We keep getting asked to bid for the same thing: the public transport authorities want a mobile inspection station for their repair depots. It's a collaborative six-axis arm with a stereo scanner, on a cart that staff roll to the job. It measures worn and re-machined castings up to 300 mm across, 250 mm high and 100 kg, flanks and top, without anyone turning the part by hand. Count on 100 stations a year. The tenders ask for fifteen years of spares from the bidder, so the arm has to be our own design. The lowest compliant price wins: aim for €32,000 in parts and assembly.

It has to get through a 950 mm wide, 2 m high door and into a lift car 1,600 mm deep, and weigh no more than 550 kg. Power is one 230 V socket, 2.4 kW at most. The depots are dusty, with some oil mist, at 10 to 35 °C. People work beside it with no fence, so it must react when someone comes close and have a stop within reach at either end. The arm mustn't fall if the power goes. Safety functions go by ISO 13849-1. The arm carries 5 kg at an ISO 9409-1-50-4-M6 tool face, turns each axis at 150°/s or better and comes back to a point within 0.2 mm. Its foot must also fit the depots' existing plinths: a 149 mm round pad, four M8 on a 132 mm circle, and two opposite 8 mm dowels on that circle, midway between bolts.

You know our shop: we build machines in small series. Any tool we buy for one part has to pay for itself within two years at these numbers, and we have a handful of fitters with ordinary hand tools. Depot electricians must be able to reach the cabinets without clearing the table.

**Design reasoning**

**What the depots' demands come down to**

Door and lift limit the cart to about 1.6 × 0.95 m, handle included. Four load cases follow: a 100 kg part anywhere on the top; the arm stretched level with 5 kg on its face; the same arm when the power fails; and a base turn at 150°/s. The 0.2 mm repeat target asks for joints without backlash and a base that hardly moves with temperature.

**Turning the part instead of reaching round it**

The cameras' axes cross 504 mm ahead of the lenses. To see the far flank of a 300 mm part 745 mm away, a fixed part would put the lenses 745 + 150 + 504 = 1,399 mm from the base axis. The scanner alone would then load the shoulder with 5 × 9.81 × 1.4 = 69 N m. An arm in the middle of the top is no better: a 300 mm part that stays on the stone has its near flank at most 365 mm away, even toward a corner, which is inside the focus distance.

So the arm stands at one end, and a bought rotary stage rated for 200 kg turns part and fixture at the other. Links of 425 and 392 mm should then be enough.

**A top whose weight is useful**

An aluminium plate would be lighter, but over the 745 mm between arm and part it grows 0.17 mm in 10 K; granite grows about 0.05 mm. The stone is 1200 × 800 × 90 mm and weighs 252 kg. About the line of feet, 341 mm from the middle, it resists tipping with 252 × 9.81 × 0.341 = 843 N m, against a joint's 150 N m peak. It comes flat, with M8 inserts.

It lies on six rubber pads in a welded frame of 50 × 50 × 3 mm tube. With 1,500 N on one pad between posts, the rail's bending stress is about 20 MPa. Four castors rated at 250 kg have feet that screw down and take the wheels off the floor.

**Two joint sizes, three of each**

Stretched out, the shoulder carries roughly 8.4 kg of upper arm at 0.21 m, 2.3 kg of forearm at 0.62 m, 2.6 kg of wrists at 0.82 m and 5 kg of scanner at 0.99 m: about 100 N m. The elbow sees about 40 N m. Wrist 1 holds the scanner's middle up to 172 mm off its axis, which is 8.4 N m before the wrists' own weight; wrist 2 sees about 6.4 N m and wrist 3 about 1 N m.

One size throughout would add some 2.5 kg to each wrist joint and about 60 N m to the shoulder, which passes its 150 N m peak. Six sizes would mean six sets of spares. Two it is:

- Axes 1 to 3: strain wave gear size 25, 67 N m rated, 150 peak.
- Axes 4 to 6: size 14, 7.8 N m rated, 28 peak.

A planetary gear with three arcminutes of play would move the scanner 0.8 mm at 0.9 m. Each gear brings its own crossed roller bearing for the tilting load. The large motor gives 1.4 × 101 × 0.7 = 99 N m at the output, the small one about 18 N m, so the gear sets the continuous limit. At 3,100 rpm the large motor turns its joint at 184°/s. The stretched arm's inertia about the base is near 8 kg m², and the rotor behind its gear adds roughly 2, so 67 N m brings it to 150°/s in about 0.4 s. A second encoder on each output reads the true joint angle.

**Castings for the tees, turned parts for the rest**

Each housing is a barrel with a side port. Milled from solid, a large one starts as a 5.2 kg block and ends with walls of about 4 mm. Die casting needs costly tools for 300 pieces of a size a year. We sand cast A356 with 2 mm of stock on the seats, and one pattern serves base, shoulder and elbow; only the port's core and machining differ.

Flanges, tubes, foot and pedestal are turned aluminium. The upper arm is an 86 mm tube with a 3 mm wall. At 150 N m its plain section sees 10 MPa, about 30 at a screw hole, so stiffness governs. The caps are moulded ABS, 300 of each size a year.

The outputs of base, shoulder and elbow join the neighbouring link by coned lips in a two-piece clamp. Two M4 screws press the faces with 28 kN, and friction carries 315 N m, twice the peak. The wrists need less: eight radial M3, each taking 28 / (8 × 0.033) = 106 N.

**When the power goes**

A disc brake's magnet would have to pull against the whole clamping spring, 151 N in a large joint. Instead, a small solenoid drops a 4 mm pin between the spokes of a star on the rotor. The star slips between dry linings, which softens the stop: 0.35 × 151 × 2 × 0.0155 m × 101 = 165 N m at the joint. Friction varies from 0.3 to 0.4, so each brake is tried and a shim picked. The coil pulls only 0.9 N and holds on 1 W.

**Keeping two cameras in register**

Cameras and projector sit on one 12 mm milled aluminium beam; the sleeve and the printed nylon covers carry no optics. A round and a diamond pin fix each camera's 17° toe-in. Over the 308 mm between lenses, 10 K makes 0.07 mm, so a thermistor reads the beam and the processor corrects for it. Projector, processor and cameras give off 71 W, which a fan blows out at the back; its air comes in through a filter.

**Wires inside, scanner cables outside**

Supply and bus run through hollow shafts from board to board. The scanner's three 5 mm cables make a 10.8 mm bundle, too thick for the wrists' 10 mm bore. They run outside, through a duct on the upper arm and under a strap on the forearm, and a grip on the adapter keeps their pull off the plugs. The price is range: the safety board holds the base to 150° of travel and the elbow to 160°, where the bare arm's drives allow ±360°.

**People, power and cabinets**

Two area scanners under opposite corners make the arm stop and stand under power. A two-channel stop button at each end brakes it, then cuts the 48 V. A separate blue button resets and starts nothing. The control box, computer and mains panel are bought. Control box and mains panel stand behind two rear covers, the computer is reached through the panel at the handle end, and all three panels hang on keyholes.

**Building and servicing it**

Each joint is built and tried on the bench, then coupled from the foot upward while the wires are threaded. Clamps and radial screws lie under rubber rings and take a straight driver. A cap off gives access to board, plugs and the brake's release knob. The brake solenoid goes in after board and plate, through both. The scanner comes off as a unit with four M5 screws, once its cables are unplugged; the grip stays on the adapter.

**Check against the brief**

- Door (950 mm × 2 m) and lift (1,600 mm): met. 1,393 × 836 mm over handle, buttons and light strips, or about 910 mm wide where the scanner's cables hang out; about 1.81 m high with the upper arm 47.5° above level and the elbow bent 64° down. With the upper arm upright it stands higher, so it travels with the arm lowered.
- Mass: met, about 460 to 480 of 550 kg, 252 of it stone and some 145 frame and sheet.
- 100 kg part: met by the stage's rating. A 300 mm casting needs a fixture on the 190 mm platter, and a stage rated for 100 kg in all would fall short by that fixture's weight. This one takes 200 kg, which leaves 100 kg for the fixture, and 200 N m of tilt. A 300 mm casting set centrally has its weight at most 150 mm off the axis, which makes 100 × 9.81 × 0.15 = 147 N m; a centred fixture adds none. The price is a dearer stage that stands 20 mm higher. Off-centre parts are to be tested.
- Flanks and top of a 300 × 250 mm part: not shown; the drawn casting is 155 mm high. Poses for the full size must be worked out, then tested within the cable limits.
- 5 kg at the tool face: to be tested for gear life and motor heat. The stretched shoulder needs about 100 N m, and wrist 1, with 0.9 kg of wrist 0.1 m off its axis, 8.4 + 0.9 × 9.81 × 0.1 = 9.3 N m. Both pass the rated 67 and 7.8, which hold for running without pause at 2,000 rpm of the motor, but stay under peak and under the 108 and 11 N m that gear makers usually allow these sizes as a cycle's average. The shoulder's margin is thin and the large motor's 99 N m falls just short at full stretch, so both must be checked over whole measuring runs. The arm parks folded. The scanner uses the whole 5 kg.
- 150°/s: met for each axis alone, at 184°/s large and 297°/s small. The 600 W supply can't drive several large joints at full torque and speed together, so the control must slow such moves.
- 0.2 mm: not shown. In 10 K the 817 mm of aluminium links alone grow 0.19 mm, so the arm needs a reference mark to correct by, which isn't in the model yet; then to be tested.
- Power: met; the supplies deliver 600 + 250 + 240 = 1,090 W, which leaves 1,310 of the 2,400 W for losses.
- Tool face and plinth: met: four M6 on 50 mm, 31.5 mm recess; 149 mm foot, four M8 holes on 132 mm, 8 mm hole and slot midway.
- No fall: met at standstill, as the brakes' 165 and 31 N m exceed the static 100 and 9.3, but each pin may wait for the next gap: 60° / 101 = 0.6°, over shoulder, elbow and wrist 1 a sag of about 18 mm at full stretch. The buyer must say if that is allowed. Slip from full speed and lining wear are to be tested.
- Reaction to people and stops at both ends: provided; the fields must be sized from the arm's stopping distance, and ISO 13849-1 is to be validated.
- Dust, oil mist and temperature: seals, gaskets and filter are in place, but the cart's vents are open and need filters too, and the scanner's heat at 35 °C must be worked out; to be tested.
- Cabinet access: met; control box and mains panel from behind, the computer from the handle end.
- Fifteen years of spares: served by two joint sizes and standard bearings and screws; gears and motors need a supply agreement.
- Fitters' hand tools: not enough; bearings and wave generators need a press and the stone a hoist, both to be costed.
- €32,000 and tool payback: not costed. Both must be before release, each cap mould over 600 caps. Two joint sizes, the shared pattern, printed covers, flat panels and bought stone and cabinets serve them.

design.py (build123d, millimetres) builds the pieces and their assembly, and ends with product, the parts list, where each made piece names the folder of its shop programs. Part 1 of 5:

FILE: design.py
"""Mobile inspection station: a six-axis collaborative arm with a stereo scanner, on a cart with a granite top."""

import functools
import math
from types import SimpleNamespace

from build123d import *


# ---------------------------------------------------------------- axes
SHOULDER_HEIGHT = 89.2  # mounting face to axis 2
UPPER_ARM = 425
FOREARM = 392.25
FOREARM_STEP = 121.5  # from the upper arm's centre line back to the forearm's
FLANGE_REACH = 82.3  # axis 5 to the tool face
POSE = (-49, 47.5, -64, -115, -55, -163)  # axes 1 to 6, from the arm's zero
VIEWS = [(11, -23, 13, -21, 31, 23), (16, 20, -43, -27, 12, -1), (3, 41, -40, 33, -4, -45)]  # from that pose, each with the part where the cameras' axes cross
PARKED = (40, 45, -35, -10, 20, 30)  # folded and clear of the table, while the part is changed
AXIS_RANGE = 360  # the arm's own; it has no stops
CABLE_LIMITS = [(-135, 15), (-5, 135), (-150, 10), (-180, 10), (-135, 45), (-360, 180)]  # from its zero: the safety board's limits while the scanner is on, which the outer cables' loops reach together
assert all(low <= drawn + move <= high for pose in (*VIEWS, PARKED) for drawn, move, (low, high) in zip(POSE, pose, CABLE_LIMITS))
AXIS_SPEED = 180
RATIO = 101  # flexspline held, circular spline driven
SUPPLY_VOLTS, SUPPLY_AMPS = 48, 12.5
TABLE_SPEED, TABLE_STEP = 75, 60  # degrees a second, and from view to view

# ---------------------------------------------------------------- standard parts
PITCH = {2.5: 0.45, 3: 0.5, 4: 0.7, 5: 0.8, 6: 1, 8: 1.25, 10: 1.5}
CLEARANCE = {3: 3.4, 4: 4.5, 5: 5.5, 6: 6.6, 8: 9}
CAP_HEAD = {3: 5.5, 4: 7, 5: 8.5, 6: 10, 8: 13}  # ISO 4762
BUTTON_HEAD = {3: (5.7, 1.65), 4: (7.6, 2.2), 5: (9.5, 2.75)}  # ISO 7380
SUNK_HEAD = 2.24  # ISO 10642: head diameter over thread diameter
SINK = 0.25  # how far a countersunk head lies under the surface
LEAD_IN = 0.5
PRESS = 0.03  # interference of the wave generator on its ground seat
TUBE_PRESS = 0.05  # interference of the cable tube in its flange
SLIP = 0.04  # play of a pilot, taken off the shaft
PIN_SLOT = 2
EDGE_BREAK = 0.3  # of cut edges that a hand meets
SPIGOT_PLAY = 0.1  # play of a coupling between two links
BEARING_PRESS = 0.01  # interference of a ball bearing's inner ring
BEARING_SLIDE = 0.02  # play of its outer ring
BOND = 0.05  # play of a bonded seat
NYLON_WASHER = (7, 3.2, 0.5)  # outside, bore, thickness
RIVET_NUT_HOLE, RIVET_NUT_HEAD, RIVET_NUT_HEAD_T, RIVET_NUT_DEPTH, RIVET_NUT_THREAD = 7, 10, 1, 12, 5.5  # M5
CLINCH_HOLE, CLINCH_SHANK, CLINCH_BODY = 6.4, 0.9, (8.7, 2)  # self-clinching nut M5
SHIM = (10, 5.3, 1)  # ISO 7089 M5: outside, bore, thickness
SPACER = (6, 3.2, 3)  # nylon, M3

# ---------------------------------------------------------------- joint modules
# A module has z along its axis, from the coupling face to the cap, and x toward its side port.
COLLAR = 2  # bright edge of the output flange
RUNNING_GAP = 0.5
BAND_END = 6.5
BAND_T = 1
BAND_GRIP = 0.5  # how far a rubber ring's free bore lies inside its seat
RING_W = 9  # cover ring over a clamp, or over a wrist's coupling screws
SPIGOT = 8.5
COUPLING_Z = -RING_W / 2  # where a clamp's two lips meet, or radial screws and clocking pin lie
CLOCK_PIN = 3
CLOCK_PIN_L = 8
CLOCK_PIN_OUT = 2.5
LIP_D, LIP_NECK_D, LIP_BORE, LIP_T, LIP_ANGLE, LIP_PILOT = 97, 92, 80, 2, 15, 2  # coned lips at the outputs of base, shoulder and elbow
LIP_PIN_L, LIP_PIN_R, LIP_PIN_ANGLE, LIP_PIN_IN, LIP_SLOT_END = 12, 40.8, 15, 1, 44.5  # the dowel that clocks them, and its slot
CLAMP_W, CLAMP_PLAY, CLAMP_GAP = 8.6, 0.4, 2  # the two half rings that wedge the lips together
CLAMP_SCREW_L, CLAMP_SCREW_Y, CLAMP_SEAT, CLAMP_WELL_D, CLAMP_NOTCH, CLAMP_THREAD = 16, 52.5, 7, 7.3, 55.5, 10  # M4, one across each gap
CLAMP_PRELOAD, CLAMP_SHARE, CLAMP_FRICTION = 4500, 0.8, 0.12  # N in a screw at 3.5 N m, and what friction leaves of it round the ring
GEAR_Z = 7  # face of the flange that the circular spline is bolted to
DISC_END = 8.5
SEAL_W, WALL_HUB, WALL_LIP = 4, 2, 1  # thin lip seals, and the hub that holds one in the grease wall
STOCK, CAST_FILLET = 2, 2  # machining stock on cast faces, and the core's corners
SHIELD_T, SHIELD_PILOT, SHIELD_LIP, SHIELD_THREAD = 7, 2, 1, 7
SHIELD_BOSS, SNAP_RING_T, SNAP_RING_W, SNAP_GROOVE, GROOVE_PLAY = 3.5, 1.2, 2, 0.5, 0.1  # round the rear bearing
WAVE_ROOM, WAVES = 1.4, 3  # the wave washer ahead of the front bearing
SPRING_BITE = 0.2  # wave springs are drawn as fitted, with their crests this far into what they press on
O_RING, O_GROOVE_DEPTH, O_GROOVE_Z = 1.5, 1.25, (3.5, 5.5)  # round the front bearing
STAR_SPOKES, STAR_SPOKE_W, STAR_ROOT_R = 6, 4, 3.5
TAIL_PLAY, LASER_PLAY, SPRING_TURNS, LINING_FRICTION = 0.05, 0.2, 3, (0.3, 0.4)  # the brake's friction stack
BRAKE_SHIM, SHIM_CHOICE, STACK_SCATTER = 1, 0.7, 0.2  # its shim, how much thicker or thinner one may be picked, and the stack's own scatter
CODE_HUB_T, CODE_DISC_T, CODE_GAP, MAGNET_GAP = 4.2, 0.7, 2, 1.3  # both encoders, and their gaps to the board
SET_SCREW_M, SET_SCREW_L, SET_SCREW_Z = 2.5, 4, 1.8
BOARD_T = 1.6
PLATE_POST, PLATE_T, PLATE_LOBE = 6, 2, 4.5
POST_AF, POST_STUD, POST_NECK = 5.5, 6, 0.75
BUSH_L, BUSH_WALL, BUSH_COLLAR, BUSH_SLIT = 6, 0.7, 0.9, 0.8  # at both mouths of the cable tube
LEAD_SLIT = 4  # from the motor leads' holes to the rim
POWER_STAGE_H = 1.1  # transistors under the gap pad
BRIDGE_X, BRIDGE_ARM_T, BRIDGE_PAD_T, BRIDGE_SCREW_Y, BRIDGE_WELL = (-23, -41, -51), 3.4, 1, 10, (6, 5.1)  # heat bridge: tip, leg and back
SOLENOID_D, SOLENOID_L, SOLENOID_NOSE, SOLENOID_PITCH, ARMATURE = 13, 25, (8, 3), 0.75, (6, 12)
SOLENOID_FLATS, RELEASE_STEM, RELEASE_KNOB = (11, 3), 2.5, (6, 2.5)  # for a spanner, and the knob that frees the brake by hand
COIL_VOLTS, COIL_OHMS = 24, 144
BRAKE_ANGLE, BRAKE_PIN_D, BRAKE_STROKE, BRACKET_TIP, BRACKET_GAP = 270, 4, 3, 6, 1
CAP_WALL, CAP_BEAD, CAP_BEAD_H, CAP_WELL_D, GASKET_T = 2.5, 0.7, 2.5, 7.5, 2
CAP_PANEL, CAP_RIB = (26, 22, 0.35), (2.5, 31, 0.6)  # on a small cap's far flank: width, height, rise
GASKET_SHEET = 3  # foam, before the cap squeezes it
BRAKE_SOCKET = (6, 4.5, 6, 8)  # length, width, height, height with its plug


def module(**sizes):
    """One size of joint module, with the levels that follow from its stack."""
    j = SimpleNamespace(**sizes)
    j.housing_z = COLLAR + RUNNING_GAP
    j.bearing_z = GEAR_Z - j.bearing_w
    j.spline_end = GEAR_Z + j.spline_w
    j.winding_d = j.stator_d - 2 * j.stator_rim
    j.shield_z = j.stack_z + j.stack + SHIELD_PILOT + 0.5
    j.wall_d, j.wall_end = j.gear_pcd - 7, j.seat_z + j.wall_t
    j.shaft_seal_end = j.wall_end - WALL_LIP
    j.shield_top = j.shield_z + SHIELD_T
    j.recess_z = j.stack_z + j.stack + j.end_turns + 1
    j.rear_bearing_z = j.shield_z + 1
    j.rear_bearing_end = j.rear_bearing_z + j.bearing_w
    j.lip_end = j.rear_bearing_end + SHIELD_LIP
    j.tail_d = j.journal - TAIL_PLAY
    j.shim_z = j.lip_end + RUNNING_GAP + j.spring_seat_t
    j.spring_z = j.shim_z + BRAKE_SHIM
    j.flats_z = j.spring_z + j.spring_room - 0.5
    j.star_z = j.spring_z + j.spring_room + j.brake_plate_t + j.lining_t
    j.star_end = j.star_z + j.star_t
    j.lining_z = (j.star_z - j.lining_t, j.star_end)
    j.brake_plate_z = (j.lining_z[0] - j.brake_plate_t, j.star_end + j.lining_t)
    j.circlip_z = j.brake_plate_z[1] + j.brake_plate_t
    j.spring_force = j.spring_rate * (j.spring_free - j.spring_room)
    j.solenoid_z = j.star_end + BRACKET_GAP + SOLENOID_NOSE[1]
    j.board_z = j.shield_top + j.board_post
    j.shaft_end = j.board_z - CODE_GAP
    j.code_ring_z = j.shaft_end - CODE_HUB_T
    j.plate_z = j.board_z + BOARD_T + PLATE_POST
    j.pad_z = j.board_z + BOARD_T + POWER_STAGE_H
    j.pad_end = j.pad_z + BRIDGE_PAD_T if j.bridged else j.plate_z
    j.output_ring_z = j.board_z + BOARD_T + MAGNET_GAP
    j.tube_end = j.plate_z + PLATE_T + 2
    j.post_angles = [180 / j.posts + k * 360 / j.posts for k in range(j.posts)]
    j.post_groups = [[angle for angle in j.post_angles if (90 < angle < 270) == far] for far in (False, True)]  # near the port, and away from it
    j.cap_seats = [j.plate_z + PLATE_T + length + CAP_WALL for length in j.cap_posts]
    j.motor_bay, j.brake_bay = 360 / j.posts, -360 / j.posts
    return j


LARGE = module(
    name="Large", neck_d=116, barrel_d=120, cross=65.5, port=70.5, blend=6, rim_z=111, rim_slant=13,
    cap_top=130, cap_top_d=116, cap_slant=8, cap_edge=6, posts=4, post_r=50,
    flange_screws=12, flange_pcd=106,  # for the upper arm's bolted flanges
    room_d=111, port_room_d=108, socket_d=98, dish_d=86, web_z=2, hub_d=44, hub_z=-7.5,
    clamped=True, clock_angle=7.5,
    gear_size=25, gear_d=110, spline_d=85, spline_w=10, pitch_d=63.5, brim_t=3, seat_z=40, roller=3.5,
    gear_screws=12, gear_m=4, gear_pcd=102, gear_screw_l=30, output_pcd=77, output_screw_l=25,
    stator_d=85, stack=13, stack_z=48, stator_rim=1.7, end_turns=5.5, gap_d=63, rotor_bore=51,
    bearing="6805", journal=25, bearing_d=37, bearing_w=7, inner_ring_d=28.8, cam_seat=28, shaft_bore=21,
    disc_d=100, land_d=30, shaft_seal_d=40, wall_t=1.5, shield_screw_angle=30, wave_bore=31, wave_t=0.4, wave_free=3, wave_rate=38,
    tube_d=19, tube_tip_d=18, tube_bore=16, code_disc_d=42, code_hub_d=32, code_ring_d=34, pole_w=1.5,
    board_d=108, board_post=22, cap_posts=(28, 18), plate_flat=35, bay_r=41, pad=(-29, 0, 12, 36), bridged=True,
    bus_socket=(9.6, 9.6, 12.8, 19.6), motor_socket=(18, 9.6, 12.8, 19.6), bus_spread=7.5, motor_offset=12, brake_offset=-8, lead_offset=-16, lead_r=41,
    star_d=66, star_t=2, lining_d=36, lining_bore=26, lining_t=1, brake_plate_t=1.5, flats=23.5,
    spring_d=35, spring_bore=25.6, spring_t=0.5, spring_room=3, spring_free=6.6, spring_rate=42, spring_seat_t=1, slip_torque=165,
    circlip=SimpleNamespace(t=1.2, groove=23.9, back=3, lug=4.4, lug_w=4, gap=4.2, hole=2),  # DIN 471
    brake_r=30, bracket_leg=(36, 49), bracket_w=24, bracket_screw=(45, 8), bracket_screw_l=22,
    bus_pitch=4.2, motor_pitch=5.7, pin_hole=1.5, wire_d=2.2, lead_hole=8, rated=67, peak=150, peak_amps=19,
)
SMALL = module(
    name="Small", neck_d=75, barrel_d=78, cross=46.15, port=48.5, blend=4, rim_z=72, rim_slant=19,
    cap_top=101, cap_top_d=72, cap_slant=7, cap_edge=7, posts=3, post_r=28,
    flange_screws=0, flange_pcd=0,
    room_d=70, port_room_d=62, socket_d=66, dish_d=54, web_z=2, hub_d=32, hub_z=-5.5,
    clamped=False, coupling_screws=8, coupling_screw_l=8, clock_angle=0,
    gear_size=14, gear_d=70, spline_d=50, spline_w=6.5, pitch_d=35.6, brim_t=2, seat_z=28, roller=2.5,
    gear_screws=8, gear_m=3, gear_pcd=64, gear_screw_l=20, output_pcd=44, output_screw_l=20,
    stator_d=50, stack=8, stack_z=33.5, stator_rim=1.5, end_turns=4, gap_d=35, rotor_bore=26,
    bearing="6803", journal=17, bearing_d=26, bearing_w=5, inner_ring_d=19.9, cam_seat=19.5, shaft_bore=13.5,
    disc_d=62, land_d=22, shaft_seal_d=28, wall_t=1, shield_screw_angle=45, wave_bore=21.4, wave_t=0.3, wave_free=2.5, wave_rate=36,
    tube_d=12.5, tube_tip_d=12, tube_bore=10, code_disc_d=26, code_hub_d=24, code_ring_d=29, pole_w=1.28,
    board_d=67, board_post=17, cap_posts=(18, 13), plate_flat=17, bay_r=22.5, pad=(-19.5, 0, 9, 16), bridged=False,
    bus_socket=(6.6, 6.6, 9.9, 17.6), motor_socket=(9.7, 7.4, 9.9, 17.6), bus_spread=6.5, motor_offset=9, brake_offset=-4, lead_offset=-10, lead_r=26,
    star_d=45, star_t=1.5, lining_d=24, lining_bore=18, lining_t=0.8, brake_plate_t=1, flats=15.8,
    spring_d=24, spring_bore=17.6, spring_t=0.3, spring_room=2.2, spring_free=4.4, spring_rate=19, spring_seat_t=0.8, slip_torque=31,
    circlip=SimpleNamespace(t=1, groove=16.2, back=2.3, lug=3.8, lug_w=3.4, gap=3.3, hole=1.7),  # DIN 471
    brake_r=21.5, bracket_leg=(23.5, 32.5), bracket_w=18, bracket_screw=(29.5, 6), bracket_screw_l=18,
    bus_pitch=2.5, motor_pitch=3, pin_hole=1.1, wire_d=1.6, lead_hole=6, rated=7.8, peak=28, peak_amps=6,
)

# ---------------------------------------------------------------- foot, tubes, elbow, tool flange
FOOT_D, FOOT_PCD, FOOT_HOLE, FOOT_RIM, FOOT_SEAT, FOOT_WELL_D = 149, 132, 8.5, 13, 6.5, 14.5
FOOT_H = SHOULDER_HEIGHT - LARGE.cross
FOOT_PIN, FOOT_PIN_ANGLES, PIN_HOLE, FOOT_SOCKET_THREAD = 8, (45, 225), 7, 12
FOOT_SOCKET_ANGLE, FOOT_SOCKET_Z = 200, 6.5
UPPER_TUBE_D, UPPER_FLANGE_T, UPPER_FILLET = 86, 6, 4
UPPER_TUBE_BORE, UPPER_PILOT, FLANGE_THREAD = 80, SPIGOT, 9.5
UPPER_TUBE_L = UPPER_ARM - 2 * LARGE.port
FOREARM_Z = LARGE.cross - FOREARM_STEP
ELBOW_PORT, ELBOW_BLEND = 70.5, 7
ELBOW_SKIN = [(58, 8), (58, -10), (53.5, -32), (44, -60), (33, -84), (0, -98)]
ELBOW_ROOM = [(53, -19), (49.5, -31), (40, -59), (30, -81), (0, -94)]
FORE_TUBE_L = FOREARM - ELBOW_PORT - SMALL.port - 2 * COLLAR
FORE_TUBE_BORE, FORE_TUBE_SEAT, FORE_SPIGOT = 69, 69.5, 20
FORE_SCREWS, FORE_SCREW_Z = 6, 6
TOOL_L = FLANGE_REACH - SMALL.cross
TOOL_FACE_D, TOOL_STEP, TOOL_PCD, TOOL_RECESS, TOOL_RECESS_DEPTH, TOOL_PIN = 63, 6.5, 50, 31.5, 6, 6  # ISO 9409-1-50-4-M6
TOOL_ROOM_D, TOOL_ROOM_DEPTH, TOOL_SOCKET_Z, TOOL_THREAD = 60, 20.5, -16, 10
TOOL_FLAT_W, TOOL_FLAT_DEPTH, TOOL_SOCKET_L, TOOL_SOCKET_H = 13, 1.5, 6, 9
TOOL_BOARD_D, TOOL_BOARD_PCD, TOOL_BOARD_THREAD, TOOL_PLUGS = 54, 44, 7.5, {"bus": (0, -17), "socket": (0, 17)}
HOLDER_L, HOLDER_W, HOLDER_H, HOLDER_WALL, HOLDER_LIFT, HOLDER_X = 212, 46, 32, 2.5, 50, 32
HOLDER_FOOT_L, HOLDER_FOOT_W, HOLDER_TAB = 14, 18, 10
HOLDER_CUFF, HOLDER_LID, HOLDER_SEAM = 20, 9, (1, 0.5)  # seams round both ends and under the lid, and their width and depth
STRAP_X, STRAP_W, STRAP_T = 292, 14, 2

# ---------------------------------------------------------------- scanner: x along it, -y the way it looks, z away from the flange
SCANNER_L, SCANNER_D, SCANNER_H = 440, 210, 80
SCANNER_Y = 18  # its middle, from the tool axis
ADAPTER_D, ADAPTER_T, ADAPTER_PCD, ADAPTER_PILOT, ADAPTER_WELL = 110, 10, 94, 4, (11, 6.5)
ADAPTER_ANGLES = (65, 130, 290, 355)  # they fit one way only, and a straight driver passes the wrist to each
BEAM_PILOT, BEAM_PIN, BEAM_PIN_L, BEAM_PIN_HOLE, BEAM_PIN_X = (30, 3), 5, 12, 7.5, -42  # spigot and dowel that locate the beam on the adapter
SLEEVE_WINDOW, SLEEVE_POST, SLEEVE_SCREWS = ADAPTER_D + 1, 6, [(side * x, y) for x, y in ((90, -32), (25, 60)) for side in (-1, 1)]
SLEEVE_T, RIM_T, RIM_W = 2, 3, 5
RIM_BOND_W, RIM_BOND_T = 2, 1  # a rebate round the front's face, for the elastic glue behind the rim
FRONT_Y = RIM_T - SCANNER_D / 2
SLEEVE_EDGE = [(75, 92), (122, 0), (180, 14)]  # rear edge of the black sleeve, from the middle outward
SLEEVE_CORNER = 12
SLEEVE_SEAM_X = 150  # welded, underneath
FRONT_DEPTH, FRONT_FLOOR, FRONT_NOSE = 24, (400, 50), [(38, 5), (105, 24)]
FRONT_WALL, NOSE_WALL = 3, 3.5
FRONT_SCREW = (90, -82)
COVER_ROWS = [(14, 440, 80), (35, 430, 80), (60, 398, 80), (80, 362, 80), (93, 332, 80)]  # y, length, height
COVER_BACK = [(99, 316, 76), (103, 302, 68), (105, 288, 56)]
COVER_WALL, COVER_LAP, COVER_THREAD = 4.5, 8, 8
COVER_SCREWS_X, COVER_SOCKETS_X = (40, 110), (-65, -95, -125)
VENT_PITCH, VENT_W, VENT_H, OUTLET_VENTS, INLET_VENTS, INLET_AT = 7.5, 5, 38, 6, 12, (84, 3)
FILTER, FILTER_WALL, FILTER_LIP = (94, 42, 5), 2, 1.5  # a mat behind the inlet, and the frame that it is tucked into
BOOT_D, BOOT_T, BOOT_GRIP, HOOD_D, HOOD_BORE, HOOD_END = 46, 5, 1, 48, 40, 3  # foam rings round the three lenses, and the hoods that carry the cameras' two
DUCT_W, DUCT_H, DUCT_WALL, DUCT_GAP = 46, 42, 2, 0.3  # from the fan to the outlet
CAMERA_X, CAMERA_Y, TOE_IN, CAMERA_WINDOW = 154, -68, 17, 44  # front of the lens
CAMERA_W, CAMERA_L, LENS_D, LENS_L, CAMERA_SCREWS = 40, 45, 34, 30, (40, 62)
CAMERA_PIN, CAMERA_PIN_L, CAMERA_PINS = 3, 8, [(-12, 51), (12, 51)]  # they hold the toe-in
DIAMOND_D, DIAMOND = CAMERA_PIN - 0.01, (2.2, 4.6)  # the second one's head, f7, and the diagonals of the rhombus that it is ground to
C_MOUNT, C_MOUNT_PITCH, C_MOUNT_L = 25.4, 0.79, 3.8  # 1-32 UN
PROJECTOR_LENS_D, PROJECTOR_TIP = 36, -126
PROJECTOR_W, PROJECTOR_H, PROJECTOR_Y, PROJECTOR_SCREWS = 60, 42, (-62, 36), (20, (-38, 10))
SINK_L, FAN_W, FAN_T, FAN_HOLES = 30, 40, 20, 32
INSULATOR, BEAM_SENSOR = (9, 4.3, 2), (48, -52)  # washers under the projector, and the thermistor's place
BEAM_TOP, BEAM_T, BEAM_CORNER = -CAMERA_W / 2, 12, 8
BEAM_OUTLINE = [(66, -74), (66, -46), (196, -46), (196, 4), (138, 4), (138, 78)]  # right half
BEAM_WINDOW = (91, 18, 56, 68)  # x, y, length, width
BAY_X, BAY_Y, BAY_SIZE, BAY_HOLES, BAY_POST = 91, 18, (80, 100), (70, 86), 10  # the two boards
BAY_PLUGS = {"supply": (6, 42), "fan": (32, 26), "projector": (30, -6), "processor": (14, -42), "right camera": (-12, -42), "left camera": (-32, -26)}

# ---------------------------------------------------------------- cart
TOP_L, TOP_W = 1200, 800
TOP_Z, TOP_T = 1100, 90
PAD_L, PAD_W, PAD_T, PAD_PITCH, PAD_Y = 100, 30, 10, 440, 384  # rubber under the stone
INSERT_D, INSERT_L = 18, 25
FREE_INSERTS = [(0, -290), (0, -215), (0, 0), (0, 290), (520, -290), (460, 0), (520, 290)]
RIM_ANGLE, RIM_WALL, RIM_PLAY = 40, 5, 2
STITCHES, STITCH_PITCH, STITCH_L, STITCH_LEG = 7, 180, 40, 4  # welds along each long rim
TUBE, TUBE_WALL, TUBE_CORNER = 50, 3, 4
FRAME_L, FRAME_W = 1224, 824
FRAME_TOP = TOP_Z - TOP_T - PAD_T - RIM_WALL
CASTOR_H, CASTOR_PLATE, CASTOR_PLATE_T, CASTOR_HOLES = 103, 130, 10, 70
FRAME_BOTTOM = CASTOR_H + CASTOR_PLATE_T
RAIL_L, CROSS_L = FRAME_L - 2 * TUBE, FRAME_W - 2 * TUBE
POST_L = FRAME_TOP - FRAME_BOTTOM - 2 * TUBE
POST_X, POST_Y = (FRAME_L - TUBE) / 2, (FRAME_W - TUBE) / 2
MID_Z = (FRAME_TOP + FRAME_BOTTOM) / 2
HANDLE_D, HANDLE_WALL, HANDLE_OUT, HANDLE_SPAN, HANDLE_R = 30, 2, 112, 756, 60
PANEL_T, PANEL_GAP, PANEL_BEND = 1.5, 3, 1.5
PANEL_W, PANEL_H = POST_X - TUBE - 2 * (RIVET_NUT_HEAD_T + SHIM[2]), POST_L - 2 * PANEL_GAP
PANEL_DEPTH, PANEL_SCREW_IN, PANEL_SCREW_SPAN, PANEL_RELIEF = 25, 15, 560, 4
END_W, END_H, END_T = FRAME_W - 10, POST_L + 10, 2  # the end panels lap over posts and rails
REAR_W, REAR_X = 596, 300  # two covers at the back come off from outside, for the cabinets
END_NOTCH, REAR_NOTCH = (46, 16), (38, 16)  # room to lift them past the handle and the rail plugs
KEYHOLE_D, KEYHOLE_LIFT = 11, 9
PULL_CUT, PULL_DEPTH, PULL_RIM, PULL_WALL, PULL_BARB, PULL_AT = (90, 36), 20, 5, 1.5, (24, 0.5), (200, 30)  # pocket pulls
BUNDLE_Y = 135  # where the outer cables leave the cart
END_VENTS = (10, 20, 8, 300, 240)  # count, pitch, width, length, height from the middle: low at the service end, high at the other
END_HOLES = {  # across, height from the middle, diameter
    "cables": (-BUNDLE_Y, 300, 32.2), "network": (-200, 150, 12.3), "stop": (200, 290, 22.3),
    "switch": (250, 150, 10), "mains": (250, -90, 20.3), "earth": (310, -150, CLEARANCE[5]),
}
LOADING_HOLES = {"stop": (-280, 340, 22.3), "start": (-210, 340, 22.3), "reset": (-210, 270, 22.3), "earth": END_HOLES["earth"]}  # at the table's end, where the operator stands
GLAND_D, GLAND_AF, GLAND_H, GLAND_THREAD, GLAND_INSERT_D, GLAND_NUT = 32, 36, 35, 9, 26, (41, 7)  # M32 x 1.5
STOP_COLLAR, STOP_HEAD, STOP_RISE, STOP_TRAVEL, STOP_THREAD, STOP_DEPTH = (29.5, 11), (40, 19), 39, 5, 13, 47
START_RISE = 17
SWITCH_PLATE, SWITCH_PLATE_T, SWITCH_HOLES, SWITCH_BODY, SWITCH_DEPTH, SWITCH_TURN = 48, 5, 36, 43, 29.6, 60
INLET_L, SOCKET_L = 16, 12  # behind the panel's face
FLOOR_T, FLOOR_LEDGE, FLOOR_GROMMETS, FLOOR_GROMMET_D = 3, 15, [(-300, -320), (300, 320)], 25
FLOOR_Z = FRAME_BOTTOM + TUBE + FLOOR_T
GUARD_X, GUARD_Y, GUARD_W, GUARD_H, GUARD_EARS, GUARD_EAR_T = 400, 320, 80, 90, 100, 3  # area scanners, under the floor and behind the rails
CABINETS = {  # x, y, length, width, height
    "Control box": (-295, 200, 475, 268, 423),
    "Computer": (-270, -170, 400, 180, 360),
    "Mains panel": (300, 220, 400, 160, 300),
}
CABINET_EAR = 12
EARTH_STUD = (-530, -250)
LUG_D, LUG_T, LUG_REACH, LUG_BARREL, LOCK_WASHER_T = 9.5, 0.8, 11.3, 4, 1.2
BASE_X, BASE_Y = -406, -90
PLATE_X, PLATE_L, PLATE_W, PLATE_H = -394, 300, 496, 16
PLATE_BOLTS = [(x, y) for x in (-134, 134) for y in (-200, 90)]
PEDESTAL_H = 156
PEDESTAL_BORE, PEDESTAL_RECESS, PEDESTAL_THREAD, PEDESTAL_PIN_HOLE, PEDESTAL_PLAY = 110, 2, 22, 11, 0.2
FOOT_Z = TOP_Z + PLATE_H - PEDESTAL_RECESS + PEDESTAL_H
TABLE_X, TABLE_Y, TABLE_W, TABLE_H, TABLE_BOLTS, TABLE_BORE, PLATTER_D, PLATTER_T = 336, -22, 200, 60, 170, 130, 190, 12
TABLE_LEAD_HOLE = 20  # through the granite
PLATTER_PCD, PLATTER_THREAD = 160, 10

# ---------------------------------------------------------------- outer cables: the arm's supply, and the scanner's three
ARM_CABLE_D, OUTER_CABLE_D, OUTER_CABLES = 9, 5, 3
BEND = 3.3  # a cable's bend radius over its diameter
BUNDLE = [(-645, BUNDLE_Y, 1000), (-622, 130, 1097), (-590, 70, 1150), (-565, 15, 1182)]  # all four, up to the cable tie
BUNDLE_D, BUNDLE_LANES = 17, [(-4, 0), (2.2, -5.3), (5.6, 0), (2.2, 5.3)]
TIE_W, TIE_T, TIE_HEAD, TIE_BITE = 4.8, 1.3, (5.6, 8, 7.9), 0.4
ARM_CABLE_RISE = (-520, -66, 1226)
OUTER_RISE = [[(-528, -70, 1250), (-468, -168, 1363)], [(-520, -72, 1254), (-460, -170, 1356)], [(-517, -80, 1230), (-478, -150, 1284), (-447, -182, 1343)]]
PAIR_TIE_AT, PAIR_PITCH = (-486, -130, 1318), OUTER_CABLE_D  # a second tie holds the first two together, where they swing with the shoulder
OUTER_SHOULDER = [[(75, 82, -93), (43, 76, -55), (20, 68, -15)], [(64, 78, -97), (32, 74, -62), (10, 68, -20)], [(52, 81, -100), (20, 78, -69), (2, 68, -25)]]  # on the upper arm's tube
OUTER_ELBOW = [(20, 62, 276), (50, 48, 291), (112, 4, 284), (190, -38, 314)]  # a loop behind the elbow, which the shoulder draws on too, through the holder
OUTER_FOREARM = [(84, -44, -198), (132, -8, -210), (162, 30, -170), (174, 48, -108), (214, 46, -64)]  # its way back onto the forearm
OUTER_WRIST = [[(360, 46, -60), (398, 78, -62), (430, 125, -56)], [(360, 46, -55), (400, 74, -56), (434, 118, -50)], [(360, 44, -50), (408, 58, -50), (440, 105, -42)]]
SERVICE_LOOP = [(50, 142, -100), (150, 135, -98), (205, 100, -65), (160, 74, -18), (70, 74, -8)]  # from the tool's face: the wrists' slack, under the scanner
GRIP_W, GRIP_SPAN, GRIP_T, GRIP_BOLTS = 28, (39, 96), 5, [(-7, 46), (7, 46)]  # the bracket on the adapter that takes the cables' pull
GRIP_Y, GRIP_PITCH, GRIP_BITE, GRIP_BAR, GRIP_SCREW_Y = 74, 7, 0.5, (20, 40, 7), 15  # the grooved bar that squeezes them onto it
OUTER_LOOP = [[(-70, 56, -57), (-130, 88, -60), (-145, 138, -42), (-100, 165, -6)], [(-68, 63, -57), (-122, 94, -60), (-135, 138, -42), (-116, 157, -12)],
              [(-66, 70, -57), (-114, 100, -64), (-138, 134, -48), (-136, 155, -16)]]  # from there to the plugs
FOOT_PLUG_TURN, FOOT_PLUG_AXIS, FOOT_PLUG_TAIL, SCANNER_PLUG_L = -40, 12, 24, 26

UP = (Align.CENTER, Align.CENTER, Align.MIN)
DOWN = (Align.CENTER, Align.CENTER, Align.MAX)


# ================================================================ helpers
def broken(corners):
    """An outline's points; a corner (r, z, c) is chamfered by c."""
    points = []
    for before, (r, z, *c), after in zip([corners[-1], *corners], corners, [*corners[1:], corners[0]]):
        for other in (before, after) if c else (None,):
            share = c[0] / math.dist((r, z), other[:2]) if c else 0
            points.append((r + share * (other[0] - r), z + share * (other[1] - z)) if c else (r, z))
    return points


def half_section(corners):
    """The sketch of a turned piece, as radius and height."""
    with BuildSketch(Plane.XZ) as section:
        Polygon(*broken(corners), align=None)
    return section.sketch


def ring_section(outside, bore, start, end, edge=0):
    """The sketch of a plain ring, with its edges chamfered if edge is given."""
    c = (edge,) if edge else ()
    return half_section([(bore / 2, start, *c), (outside / 2, start, *c), (outside / 2, end, *c), (bore / 2, end, *c)])


def polar(radius, angle):
    return radius * math.cos(math.radians(angle)), radius * math.sin(math.radians(angle))


def spaced(count, start=None):
    """Angles of a ring of holes; it starts half a pitch from x unless told otherwise."""
    return [(180 / count if start is None else start) + k * 360 / count for k in range(count)]


def on_circle(diameter, angles, z=0):
    return [Pos(*polar(diameter / 2, angle), z) for angle in angles]


def radial(diameter, angles, z):
    """Places on a cylinder, with their z pointing outward."""
    return [Rot(0, 0, angle) * Pos(diameter / 2, 0, z) * Rot(0, 90, 0) for angle in angles]


FLIP = Rot(180, 0, 0)


def drilled(diameter, depth):
    """A hole down from each active place."""
    Cylinder(diameter / 2, depth, align=DOWN, mode=Mode.SUBTRACT)


def pin_slot(pin):
    """A slot along x: its flanks clock a dowel, its length takes up the scatter of the dowel's distance."""
    with BuildSketch() as slot:
        SlotCenterToCenter(PIN_SLOT, pin + SLIP)
    return slot.sketch


def tap_drill_depth(m, depth):
    return depth + 3 * PITCH[m]


def tapped(m, depth):
    """A blind thread down from each active place, with the tap drill's run-out."""
    drilled(m, depth)
    drilled(round(m - PITCH[m], 1), tap_drill_depth(m, depth))


def sunk_d(m):
    return SUNK_HEAD * m + 2 * SINK


@functools.cache
def sunk_hole(m, depth):
    """A clearance hole for an ISO 10642 screw; its cone runs on a little above the surface."""
    r, mouth = CLEARANCE[m] / 2, sunk_d(m) / 2
    with BuildPart() as hole:
        revolve(half_section([(0, 0.3), (mouth + 0.3, 0.3), (r, r - mouth), (r, -depth), (0, -depth)]), Axis.Z)
    return hole.part


def countersunk(m, depth):
    add(sunk_hole(m, depth), mode=Mode.SUBTRACT)


def port_place(j):
    """The side port's face, with z pointing out of it."""
    return Pos(j.port, 0, j.cross) * Rot(0, 90, 0) * Rot(0, 0, 90)


def slanted(z, slant, lift=0):
    """A plane that rises toward the port, or one lifted off it."""
    run, rise = polar(1, slant)
    return Plane(origin=(0, 0, z + lift / run), x_dir=(run, 0, rise), z_dir=(-rise, 0, run))


def rim_plane(j, lift=0):
    return slanted(j.rim_z, j.rim_slant, lift)


def cap_screw_places(j, lift=0):
    return [place for angles, z in zip(j.post_groups, j.cap_seats) for place in on_circle(2 * j.post_r, angles, z + lift)]


def rim_ellipse(j, diameter, lift):
    with BuildSketch(rim_plane(j, lift)) as section:
        Ellipse(diameter / 2 / math.cos(math.radians(j.rim_slant)), diameter / 2)
    return section.sketch


def in_bay(j, bay, offset, z=0):
    """A place on a joint board beside the heat-sink plate, with x along the plate's edge."""
    return Rot(0, 0, bay) * Pos(j.bay_r, offset, z) * Rot(0, 0, 90)


def socket_places(j):
    z = j.board_z + BOARD_T
    return {"tube": in_bay(j, 0, -j.bus_spread, z), "port": in_bay(j, 0, j.bus_spread, z),
            "motor": in_bay(j, j.motor_bay, j.motor_offset, z), "brake": in_bay(j, j.brake_bay, j.brake_offset, z)}


def socket_pins(j, name):
    """A row of three pins for the motor, two rows of two for the bus."""
    columns, rows, pitch = ((-1, 0, 1), (0,), j.motor_pitch) if name == "motor" else ((-0.5, 0.5), (-0.5, 0.5), j.bus_pitch)
    return [(x * pitch, y * pitch) for y in rows for x in columns]


def lead_holes(j):
    """Where the motor's leads pass the end shield and the board."""
    at_board = in_bay(j, j.motor_bay, j.lead_offset).position
    return at_board.normalized() * j.lead_r, at_board


def lead_slit(j, hole):
    """From a hole out through the rim, so that the motor's leads are laid in with their plug on."""
    with BuildSketch() as slit:
        with Locations(Pos(hole) * Rot(0, 0, math.degrees(math.atan2(hole.Y, hole.X)))):
            Rectangle(j.room_d / 2, LEAD_SLIT, align=(Align.MIN, Align.CENTER))
    return slit.sketch


# ================================================================ couplings
def ring_seat_d(j):
    return j.neck_d - 2 * BAND_T


def clock_pin_place(j):
    return radial(j.socket_d, [j.clock_angle], COUPLING_Z)[0]


def socket_section(j):
    return half_section([(0, 1), (j.socket_d / 2 + LEAD_IN + 1, 1), (j.socket_d / 2, -LEAD_IN), (j.socket_d / 2, -SPIGOT - 0.5), (0, -SPIGOT - 0.5)])


def clock_slot_end(j):
    """A small socket's slot runs out under the cover ring; a large one's is blind."""
    return j.socket_d / 2 + CLOCK_PIN_OUT + 1.5 if j.flange_screws else j.neck_d / 2 + 1


@functools.cache
def socket_cut(j_name):
    """What is machined away where a spigot plugs in: bore and clocking slot, and in a small socket the ring seat and the radial screws' holes."""
    j = MODULES[j_name]
    with BuildPart() as cut:
        revolve(socket_section(j), Axis.Z)
        with Locations(Rot(0, 0, j.clock_angle) * Pos(j.socket_d / 2 - 1, 0, COUPLING_Z - CLOCK_PIN / 2 - 0.5)):
            Box(clock_slot_end(j) - j.socket_d / 2 + 1, CLOCK_PIN + SPIGOT_PLAY, RING_W, align=(Align.MIN, Align.CENTER, Align.MIN))
        if not j.flange_screws:
            revolve(ring_section(j.neck_d + 16, ring_seat_d(j), -RING_W, 1), Axis.Z)
            with Locations(*radial(ring_seat_d(j), spaced(j.coupling_screws), COUPLING_Z)):
                add(sunk_hole(3, (ring_seat_d(j) - j.socket_d) / 2 + 1))
    return cut.part


def spigot_holes(j):
    """Radial threads and the clocking pin's hole in a spigot."""
    with Locations(*radial(j.socket_d, spaced(j.coupling_screws), COUPLING_Z)):
        drilled(3, (j.socket_d - j.dish_d) / 2 + 1)
    with Locations(clock_pin_place(j)):
        drilled(CLOCK_PIN, (j.socket_d - j.dish_d) / 2 + 1)


MODULES = {j.name: j for j in (LARGE, SMALL)}

# Base, shoulder and elbow are clamped. The cones turn the two screws' pull into 28 kN that presses the lips' faces together;
# the faces and the flanks then carry 315 N m by friction alone, and open only under a tilt of 640 N m.
CLAMP_FORCE = math.pi * CLAMP_SHARE * CLAMP_PRELOAD / math.tan(math.radians(LIP_ANGLE) + math.atan(CLAMP_FRICTION))
CLAMP_TORQUE = CLAMP_FRICTION * CLAMP_FORCE * (LARGE.dish_d + LIP_NECK_D + 2 * LIP_D) / 4000
assert CLAMP_TORQUE > 2 * LARGE.peak
LIP_TOP = COUPLING_Z + LIP_PILOT
LIP_PIN = Rot(0, 0, LIP_PIN_ANGLE) * Pos(LIP_PIN_R, 0, COUPLING_Z - LIP_PIN_IN)
LIP_SLOT_Z = COUPLING_Z - LIP_PIN_IN - 0.5


def lip_flank(diameter, side):
    """A point of the flange's cone (side 1) or the link's (side -1)."""
    return diameter / 2, COUPLING_Z + side * (LIP_T + (LIP_D - diameter) / 2 * math.tan(math.radians(LIP_ANGLE)))


def lip_outline(side):
    """From the shoulder over neck and cone to the face."""
    return [(LIP_NECK_D / 2, COUPLING_Z + side * RING_W / 2), lip_flank(LIP_NECK_D, side), lip_flank(LIP_D, side), (LIP_D / 2, COUPLING_Z)]


LINK_LIP = [*lip_outline(-1), ((LARGE.dish_d - SPIGOT_PLAY) / 2, COUPLING_Z), ((LARGE.dish_d - SPIGOT_PLAY) / 2, LIP_TOP, LEAD_IN)]  # its pilot enters the flange's dish


def lip_slot():
    """The flange's dowel enters it."""
    with BuildPart() as slot:
        with Locations(Rot(0, 0, LIP_PIN_ANGLE) * Pos(LIP_SLOT_END, 0, LIP_SLOT_Z)):
            Box(LIP_SLOT_END - LIP_BORE / 2 + 2, CLOCK_PIN + SPIGOT_PLAY, -LIP_SLOT_Z, align=(Align.MAX, Align.CENTER, Align.MIN))
    return slot.part


@functools.cache
def lip_cut():
    """What is machined away round a casting's lip."""
    outside = LARGE.neck_d / 2 + 8
    with BuildPart() as cut:
        revolve(half_section([(outside, 1), (outside, -RING_W), *LINK_LIP, (0, LIP_TOP), (0, 1)]), Axis.Z)
        add(lip_slot())
    return cut.part


CLAMP_BORE, CLAMP_ROOT = LIP_NECK_D + 2 * CLAMP_PLAY, LIP_D + 2 * CLAMP_PLAY
CLAMP_OUTLINE = [(CLAMP_BORE / 2, COUPLING_Z - CLAMP_W / 2), (ring_seat_d(LARGE) / 2, COUPLING_Z - CLAMP_W / 2, 0.3), (ring_seat_d(LARGE) / 2, COUPLING_Z + CLAMP_W / 2, 0.3), (CLAMP_BORE / 2, COUPLING_Z + CLAMP_W / 2),
                 lip_flank(CLAMP_BORE, 1), lip_flank(CLAMP_ROOT, 1), lip_flank(CLAMP_ROOT, -1), lip_flank(CLAMP_BORE, -1)]
CLAMP_SCREW = Pos(CLAMP_SEAT, CLAMP_SCREW_Y, COUPLING_Z) * Rot(0, 90, 0)
CLAMP_NUT = Pos(CLAMP_GAP / 2, -CLAMP_SCREW_Y, COUPLING_Z) * Rot(0, -90, 0)
CLAMP_HALVES = [Rot(0, 0, turn) for turn in (0, 180)]


def make_clamp_half():
    """Both halves are alike: a screw's seat at one end, a thread at the other. At base and shoulder the screws lie level, clear of the foot."""
    with BuildPart() as part:
        revolve(half_section(CLAMP_OUTLINE), Axis.Z)
        split(bisect_by=Plane.YZ.offset(CLAMP_GAP / 2), keep=Keep.TOP)
        with Locations(CLAMP_SCREW):
            Cylinder(CLAMP_WELL_D / 2, LARGE.neck_d / 2, align=UP, mode=Mode.SUBTRACT)
            drilled(CLEARANCE[4], CLAMP_SEAT)
        with Locations((CLAMP_SEAT, CLAMP_NOTCH, COUPLING_Z)):
            Box(LARGE.neck_d / 2, RING_W, RING_W, align=(Align.MIN, Align.MIN, Align.CENTER), mode=Mode.SUBTRACT)
        with Locations(CLAMP_NUT):
            tapped(4, CLAMP_THREAD)
    return part.part


# ================================================================ joint housing
@functools.cache
def housing_skin(j_name):
    """Barrel and side port, blended; both run on past the faces that are machined."""
    j = MODULES[j_name]
    flare = (j.barrel_d - j.neck_d) / 2 / (j.rim_z - BAND_END)
    low, high = -20, j.cap_top + 20
    with BuildPart() as skin:
        with Locations((0, 0, low)):
            Cone(j.neck_d / 2 + flare * (low - BAND_END), j.neck_d / 2 + flare * (high - BAND_END), high - low, rotation=(0, 0, 180), align=UP)
        with Locations(Pos(0, 0, j.cross) * Rot(0, 90, 0)):
            Cylinder(j.neck_d / 2, j.port + 20, align=UP)
        fillet(skin.edges().filter_by(GeomType.BSPLINE), j.blend)
    return skin.part


@functools.cache
def housing_core(j_name, lipped=False):
    """The cored room: gear side, motor ring, electronics side and side port, which is narrower under a lip."""
    j = MODULES[j_name]
    gear_r, motor_r, ring_end = j.gear_d / 2 - STOCK, j.winding_d / 2 - STOCK, j.shield_z + STOCK
    bore_r = LIP_BORE / 2 if lipped else j.socket_d / 2 - STOCK
    with BuildPart() as port:
        with Locations(Pos(0, 0, j.cross) * Rot(0, 90, 0)):
            Cylinder(bore_r, j.port + 20, align=UP)
            if j.port_room_d / 2 > bore_r:
                Cylinder(j.port_room_d / 2, j.port - 22, align=UP)
                with Locations((0, 0, j.port - 22)):
                    Cone(j.port_room_d / 2, bore_r, 6, align=UP)
        Cylinder(j.neck_d / 2 + 1, ring_end, rotation=(0, 0, 180), align=UP, mode=Mode.SUBTRACT)
    with BuildPart() as core:
        with BuildSketch(Plane.XZ) as section:
            Polygon((0, -20), (gear_r, -20), (gear_r, j.seat_z - STOCK), (motor_r, j.seat_z - STOCK), (motor_r, ring_end),
                    (j.room_d / 2, ring_end), (j.room_d / 2, j.cap_top + 20), (0, j.cap_top + 20), align=None)
            fillet([corner for corner in section.vertices() if corner.X > motor_r + 1 and 0 < corner.Y < j.rim_z], CAST_FILLET)
        revolve(axis=Axis.Z)
        add(port.part)
    return core.part


def shield_screw_places(j, z):
    return on_circle(j.gear_pcd - 2, spaced(4, j.shield_screw_angle), z)


def gear_screw_angles(j):
    return spaced(j.gear_screws, 0 if j.flange_screws else None)


def gear_thread(j):
    return 2 * j.gear_m + 1


def housing(j, lipped=False):
    with BuildPart() as part:
        add(housing_skin(j.name))
        split(bisect_by=Plane.XY.offset(j.housing_z), keep=Keep.TOP)
        split(bisect_by=Plane.YZ.offset(j.port), keep=Keep.BOTTOM)
        split(bisect_by=rim_plane(j), keep=Keep.BOTTOM)
        add(housing_core(j.name, lipped), mode=Mode.SUBTRACT)
        # seats of gear, grease wall and stator, and the end shield's face
        revolve(half_section([(0, 0), (j.gear_d / 2 + 0.8, 0), (j.gear_d / 2 + 0.8, j.housing_z), (j.gear_d / 2, j.housing_z + 0.8), (j.gear_d / 2, j.seat_z),
                              (j.wall_d / 2, j.seat_z), (j.wall_d / 2, j.wall_end), (j.winding_d / 2, j.wall_end), (j.winding_d / 2, j.stack_z), (j.stator_d / 2, j.stack_z),
                              (j.stator_d / 2, j.shield_z - LEAD_IN), (j.stator_d / 2 + LEAD_IN, j.shield_z),
                              (j.room_d / 2, j.shield_z), (j.room_d / 2, j.shield_z + STOCK + CAST_FILLET), (0, j.shield_z + STOCK + CAST_FILLET)]), Axis.Z, mode=Mode.SUBTRACT)
        revolve(ring_section(j.neck_d + 18, ring_seat_d(j), 0, BAND_END), Axis.Z, mode=Mode.SUBTRACT)
        with Locations(*[place * FLIP for place in on_circle(j.gear_pcd, gear_screw_angles(j), j.seat_z)]):
            tapped(j.gear_m, gear_thread(j))
        with Locations(*shield_screw_places(j, j.shield_z)):
            tapped(3, SHIELD_THREAD)
        with Locations(port_place(j)):
            add(lip_cut() if lipped else socket_cut(j.name), mode=Mode.SUBTRACT)
            if j.flange_screws and not lipped:
                with Locations(*on_circle(j.flange_pcd, spaced(j.flange_screws, 0))):
                    tapped(4, FLANGE_THREAD)
    return part.part


def make_base_housing():
    """The large housing's pattern, with a lip on its port for the shoulder's clamp."""
    return housing(LARGE, lipped=True)


def make_large_housing():
    return housing(LARGE)


def make_small_housing():
    return housing(SMALL)


# ================================================================ cap and gasket
def cap_dome(j, inset):
    """The cap's body from the slanted rim to its flat crown, inset for the room inside."""
    with BuildPart() as dome:
        with BuildSketch(slanted(j.cap_top, j.cap_slant, -inset)) as crown:
            Circle(j.cap_top_d / 2 - inset)
        loft([rim_ellipse(j, j.barrel_d - 2 * inset, GASKET_T).face(), crown.sketch.face()], ruled=True)
        fillet(dome.faces().filter_by(GeomType.PLANE).sort_by(Axis.Z)[-1].edges(), j.cap_edge - min(inset, 1))
    return dome.part

def cap_relief(j, width, height, rise):
    """A raised strip that runs from the bead up the flank opposite the port."""
    with BuildPart() as strip:
        add(cap_dome(j, -rise))
        with Locations((-j.post_r, 0, 0)):
            Box(j.barrel_d, width, j.rim_z - j.barrel_d / 2 * math.tan(math.radians(j.rim_slant)) + GASKET_T + height, align=(Align.MAX, Align.CENTER, Align.MIN), mode=Mode.INTERSECT)
    return strip.part


@functools.cache
def cap_outside(j_name):
    j = MODULES[j_name]
    with BuildPart() as body:
        add(cap_dome(j, 0))
        if j is SMALL:
            add(cap_relief(j, *CAP_PANEL))
            add(cap_relief(j, *CAP_RIB))
        extrude(rim_ellipse(j, j.barrel_d + 2 * CAP_BEAD, GASKET_T), CAP_BEAD_H, dir=(0, 0, 1))
        with Locations(*cap_screw_places(j)):
            Cone(CAP_WELL_D / 2, CAP_WELL_D / 2 + 0.5, 8, align=UP, mode=Mode.SUBTRACT)
            drilled(CLEARANCE[3], CAP_WALL)
    return body.part


@functools.cache
def cap_room(j_name):
    j = MODULES[j_name]
    with BuildPart() as room:
        add(cap_dome(j, CAP_WALL))
        for angles, z in zip(j.post_groups, j.cap_seats):  # screw bosses, which run into the wall
            for angle in angles:
                with BuildSketch(Rot(0, 0, angle) * Pos(j.post_r + 6, 0, z - CAP_WALL)):
                    SlotCenterToCenter(12, CAP_WELL_D + 4)
                extrude(amount=10, taper=-2, mode=Mode.SUBTRACT)
    return room.part


def cap(j):
    with BuildPart() as part:
        add(cap_outside(j.name))
        add(cap_room(j.name), mode=Mode.SUBTRACT)
    return part.part


def make_large_cap():
    return cap(LARGE)


def make_small_cap():
    return cap(SMALL)


def gasket_radii(j):
    """Half axes of the gasket's outside and inside."""
    stretch = 1 / math.cos(math.radians(j.rim_slant))
    return [(d / 2 * stretch, d / 2) for d in (j.barrel_d, j.room_d + 1)]


def gasket(j):
    outside, inside = gasket_radii(j)
    with BuildPart() as part:
        with BuildSketch():
            Ellipse(*outside)
            Ellipse(*inside, mode=Mode.SUBTRACT)
        extrude(amount=GASKET_SHEET)
    return part.part


def make_large_gasket():
    return gasket(LARGE)


def make_small_gasket():
    return gasket(SMALL)


BAND_SPAN = (COLLAR + 0.2, BAND_END)
RING_SPAN = (-RING_W + 0.1, -0.1)


def rubber_ring(j, span):
    """Drawn at its free size; it is stretched into the groove between two shoulders."""
    with BuildPart() as part:
        revolve(ring_section(j.neck_d, ring_seat_d(j) - 2 * BAND_GRIP, *span), Axis.Z)
    return part.part


def make_large_band():
    return rubber_ring(LARGE, BAND_SPAN)


def make_small_band():
    return rubber_ring(SMALL, BAND_SPAN)


def make_large_cover_ring():
    return rubber_ring(LARGE, RING_SPAN)


def make_small_cover_ring():
    return rubber_ring(SMALL, RING_SPAN)


# ================================================================ inside a joint
def bearing_seat_r(j):
    """A G6 seat, in which the outer ring slides."""
    return (j.bearing_d + BEARING_SLIDE) / 2


def bearing_relief_d(j):
    return j.bearing_d - 3


def o_groove_d(j):
    return j.bearing_d + 2 * O_GROOVE_DEPTH


def flange_outline(j):
    """Lip or spigot, collar and the disc that the seal runs on outside; tube seat, bearing seat with its O-ring's groove and the spline's pilot inside."""
    spigot, disc, floor, seat, (low, high) = (j.socket_d - SPIGOT_PLAY) / 2, j.disc_d / 2, j.bearing_z - WAVE_ROOM, bearing_seat_r(j), O_GROOVE_Z
    coupling = ([(j.hub_d / 2, j.hub_z), (j.hub_d / 2, COUPLING_Z), *lip_outline(1)[::-1]] if j.clamped
                else [(j.dish_d / 2, j.hub_z), (j.dish_d / 2, -SPIGOT), (spigot, -SPIGOT, 0.8), (spigot, 0)])
    return [*coupling, (j.neck_d / 2, 0, 0.3), (j.neck_d / 2, COLLAR, 0.3), (disc, COLLAR), (disc, DISC_END, 1), (j.spline_d / 2, DISC_END, 0.3), (j.spline_d / 2, GEAR_Z),
            (seat, GEAR_Z, LEAD_IN), (seat, high), (o_groove_d(j) / 2, high), (o_groove_d(j) / 2, low), (seat, low), (seat, floor),
            (j.tube_d / 2, floor, 0.3), (j.tube_d / 2, j.hub_z + 1), (j.tube_bore / 2, j.hub_z + 1), (j.tube_bore / 2, j.hub_z, LEAD_IN)]


def output_screw_places(j, z):
    return on_circle(j.output_pcd, spaced(j.gear_screws, 0), z)


def output_flange(j):
    with BuildPart() as part:
        revolve(half_section(flange_outline(j)), Axis.Z)
        revolve(ring_section(j.dish_d, j.hub_d, j.hub_z, j.web_z), Axis.Z, mode=Mode.SUBTRACT)
        with Locations(*output_screw_places(j, GEAR_Z)):
            drilled(CLEARANCE[j.gear_m], GEAR_Z - j.web_z)
        if j.clamped:
            revolve(half_section([(j.dish_d / 2, COUPLING_Z), (j.dish_d / 2 + LEAD_IN, COUPLING_Z), (j.dish_d / 2, COUPLING_Z + LEAD_IN)]), Axis.Z, mode=Mode.SUBTRACT)
            with Locations(LIP_PIN):
                Cylinder(CLOCK_PIN / 2, LIP_PIN_L + 1, align=UP, mode=Mode.SUBTRACT)
        else:
            spigot_holes(j)
    return part.part


def make_large_output_flange():
    return output_flange(LARGE)


def make_small_output_flange():
    return output_flange(SMALL)


def cable_tube_outline(j):
    """Pressed into the flange at one end; the other carries the output's magnet ring against a shoulder, and runs in a bush."""
    seat, tip = (j.tube_d + TUBE_PRESS) / 2, (j.tube_tip_d - SLIP) / 2
    return [(j.tube_bore / 2, j.hub_z + 1), (seat, j.hub_z + 1, 0.3), (seat, j.output_ring_z), (tip, j.output_ring_z), (tip, j.tube_end, 0.3), (j.tube_bore / 2, j.tube_end)]


def cable_tube(j):
    with BuildPart() as part:
        revolve(half_section(cable_tube_outline(j)), Axis.Z)
    return part.part


def make_large_cable_tube():
    return cable_tube(LARGE)


def make_small_cable_tube():
    return cable_tube(SMALL)


def circlip_groove(j):
    """The brake's spring holds the circlip against the groove's far flank."""
    return j.circlip_z - GROOVE_PLAY, j.circlip_z + j.circlip.t


def shaft_outline(j):
    """Front journal, wave generator seat, seal land, rotor seat with its shoulder, rear journal, and the tail for brake and code disc."""
    journal, cam, land, seat = (j.journal + BEARING_PRESS) / 2, (j.cam_seat + PRESS) / 2, j.land_d / 2, (j.rotor_bore - BOND) / 2
    tail, root, (start, end) = j.tail_d / 2, j.circlip.groove / 2, circlip_groove(j)
    return [(j.shaft_bore / 2, j.bearing_z), (journal, j.bearing_z, LEAD_IN), (journal, GEAR_Z), (cam, GEAR_Z, 0.3), (cam, j.spline_end), (land, j.spline_end, 0.3),
            (land, j.stack_z - 2), (seat + 1.5, j.stack_z - 2), (seat + 1.5, j.stack_z), (seat, j.stack_z), (seat, j.stack_z + j.stack, LEAD_IN),
            (j.cam_seat / 2, j.stack_z + j.stack), (j.cam_seat / 2, j.rear_bearing_z), (journal, j.rear_bearing_z), (journal, j.rear_bearing_end), (tail, j.rear_bearing_end + 0.4),
            (tail, start), (root, start), (root, end), (tail, end), (tail, j.shaft_end, LEAD_IN), (j.shaft_bore / 2, j.shaft_end)]


def rotor_shaft(j):
    """Two flats on its tail drive the brake plates."""
    with BuildPart() as part:
        revolve(half_section(shaft_outline(j)), Axis.Z)
        with Locations(*[Rot(0, 0, angle) * Pos(j.flats / 2, 0, j.flats_z) for angle in (0, 180)]):
            Box(2, j.journal, j.shaft_end - j.flats_z, align=(Align.MIN, Align.CENTER, Align.MIN), mode=Mode.SUBTRACT)
    return part.part


def make_large_rotor_shaft():
    return rotor_shaft(LARGE)


def make_small_rotor_shaft():
    return rotor_shaft(SMALL)


def wall_outline(j):
    """It shuts the reducer's grease off from motor and brake: bonded into the housing under the flexspline's brim, with a lip seal in its hub."""
    rim, hub, seat, way = (j.wall_d - BOND) / 2, j.shaft_seal_d / 2 + WALL_HUB, j.shaft_seal_d / 2, j.land_d / 2 + 1
    start = j.shaft_seal_end - SEAL_W
    return [(seat, start, 0.3), (hub, start, 0.3), (hub, j.seat_z), (rim, j.seat_z), (rim, j.wall_end, 0.3), (way, j.wall_end), (way, j.shaft_seal_end), (seat, j.shaft_seal_end)]


def grease_wall(j):
    with BuildPart() as part:
        revolve(half_section(wall_outline(j)), Axis.Z)
    return part.part


def make_large_grease_wall():
    return grease_wall(LARGE)


def make_small_grease_wall():
    return grease_wall(SMALL)


def snap_groove(j):
    """Diameter, start and end."""
    return j.bearing_d + 2 * SNAP_GROOVE, j.rear_bearing_z - SNAP_RING_T - GROOVE_PLAY, j.rear_bearing_z


def shield_outline(j):
    """Centred in the stator's bore. It locates the rotor both ways: the rear bearing lies between its lip and a snap ring."""
    pilot, outside, face = (j.stator_d - SLIP) / 2, j.room_d / 2 - 1, j.shield_z - SHIELD_PILOT
    seat, boss, (groove, start, end) = bearing_seat_r(j), j.bearing_d / 2 + SHIELD_BOSS, snap_groove(j)
    raised = [(boss, j.shield_top), (boss, j.lip_end, LEAD_IN)] if j.lip_end > j.shield_top else []
    return [(seat, face, 0.3), (pilot, face, LEAD_IN), (pilot, j.shield_z), (outside, j.shield_z, LEAD_IN), (outside, j.shield_top, LEAD_IN), *raised,
            (bearing_relief_d(j) / 2, j.lip_end), (bearing_relief_d(j) / 2, j.rear_bearing_end), (seat, j.rear_bearing_end),
            (seat, end), (groove / 2, end), (groove / 2, start), (seat, start)]


def bracket_screw_places(j, z):
    x, y = j.bracket_screw
    return [Pos(x, side * y, z) for side in (-1, 1)]


def bridge_screw_places(z):
    return [Pos(sum(BRIDGE_X[1:]) / 2, side * BRIDGE_SCREW_Y, z) for side in (-1, 1)]


BRAKE_SIDE = Rot(0, 0, BRAKE_ANGLE)


def shield_threads(j):
    """For the board's standoffs, the brake bracket and the heat bridge."""
    return [*on_circle(2 * j.post_r, j.post_angles, j.shield_top), *[BRAKE_SIDE * place for place in bracket_screw_places(j, j.shield_top)],
            *(bridge_screw_places(j.shield_top) if j.bridged else [])]
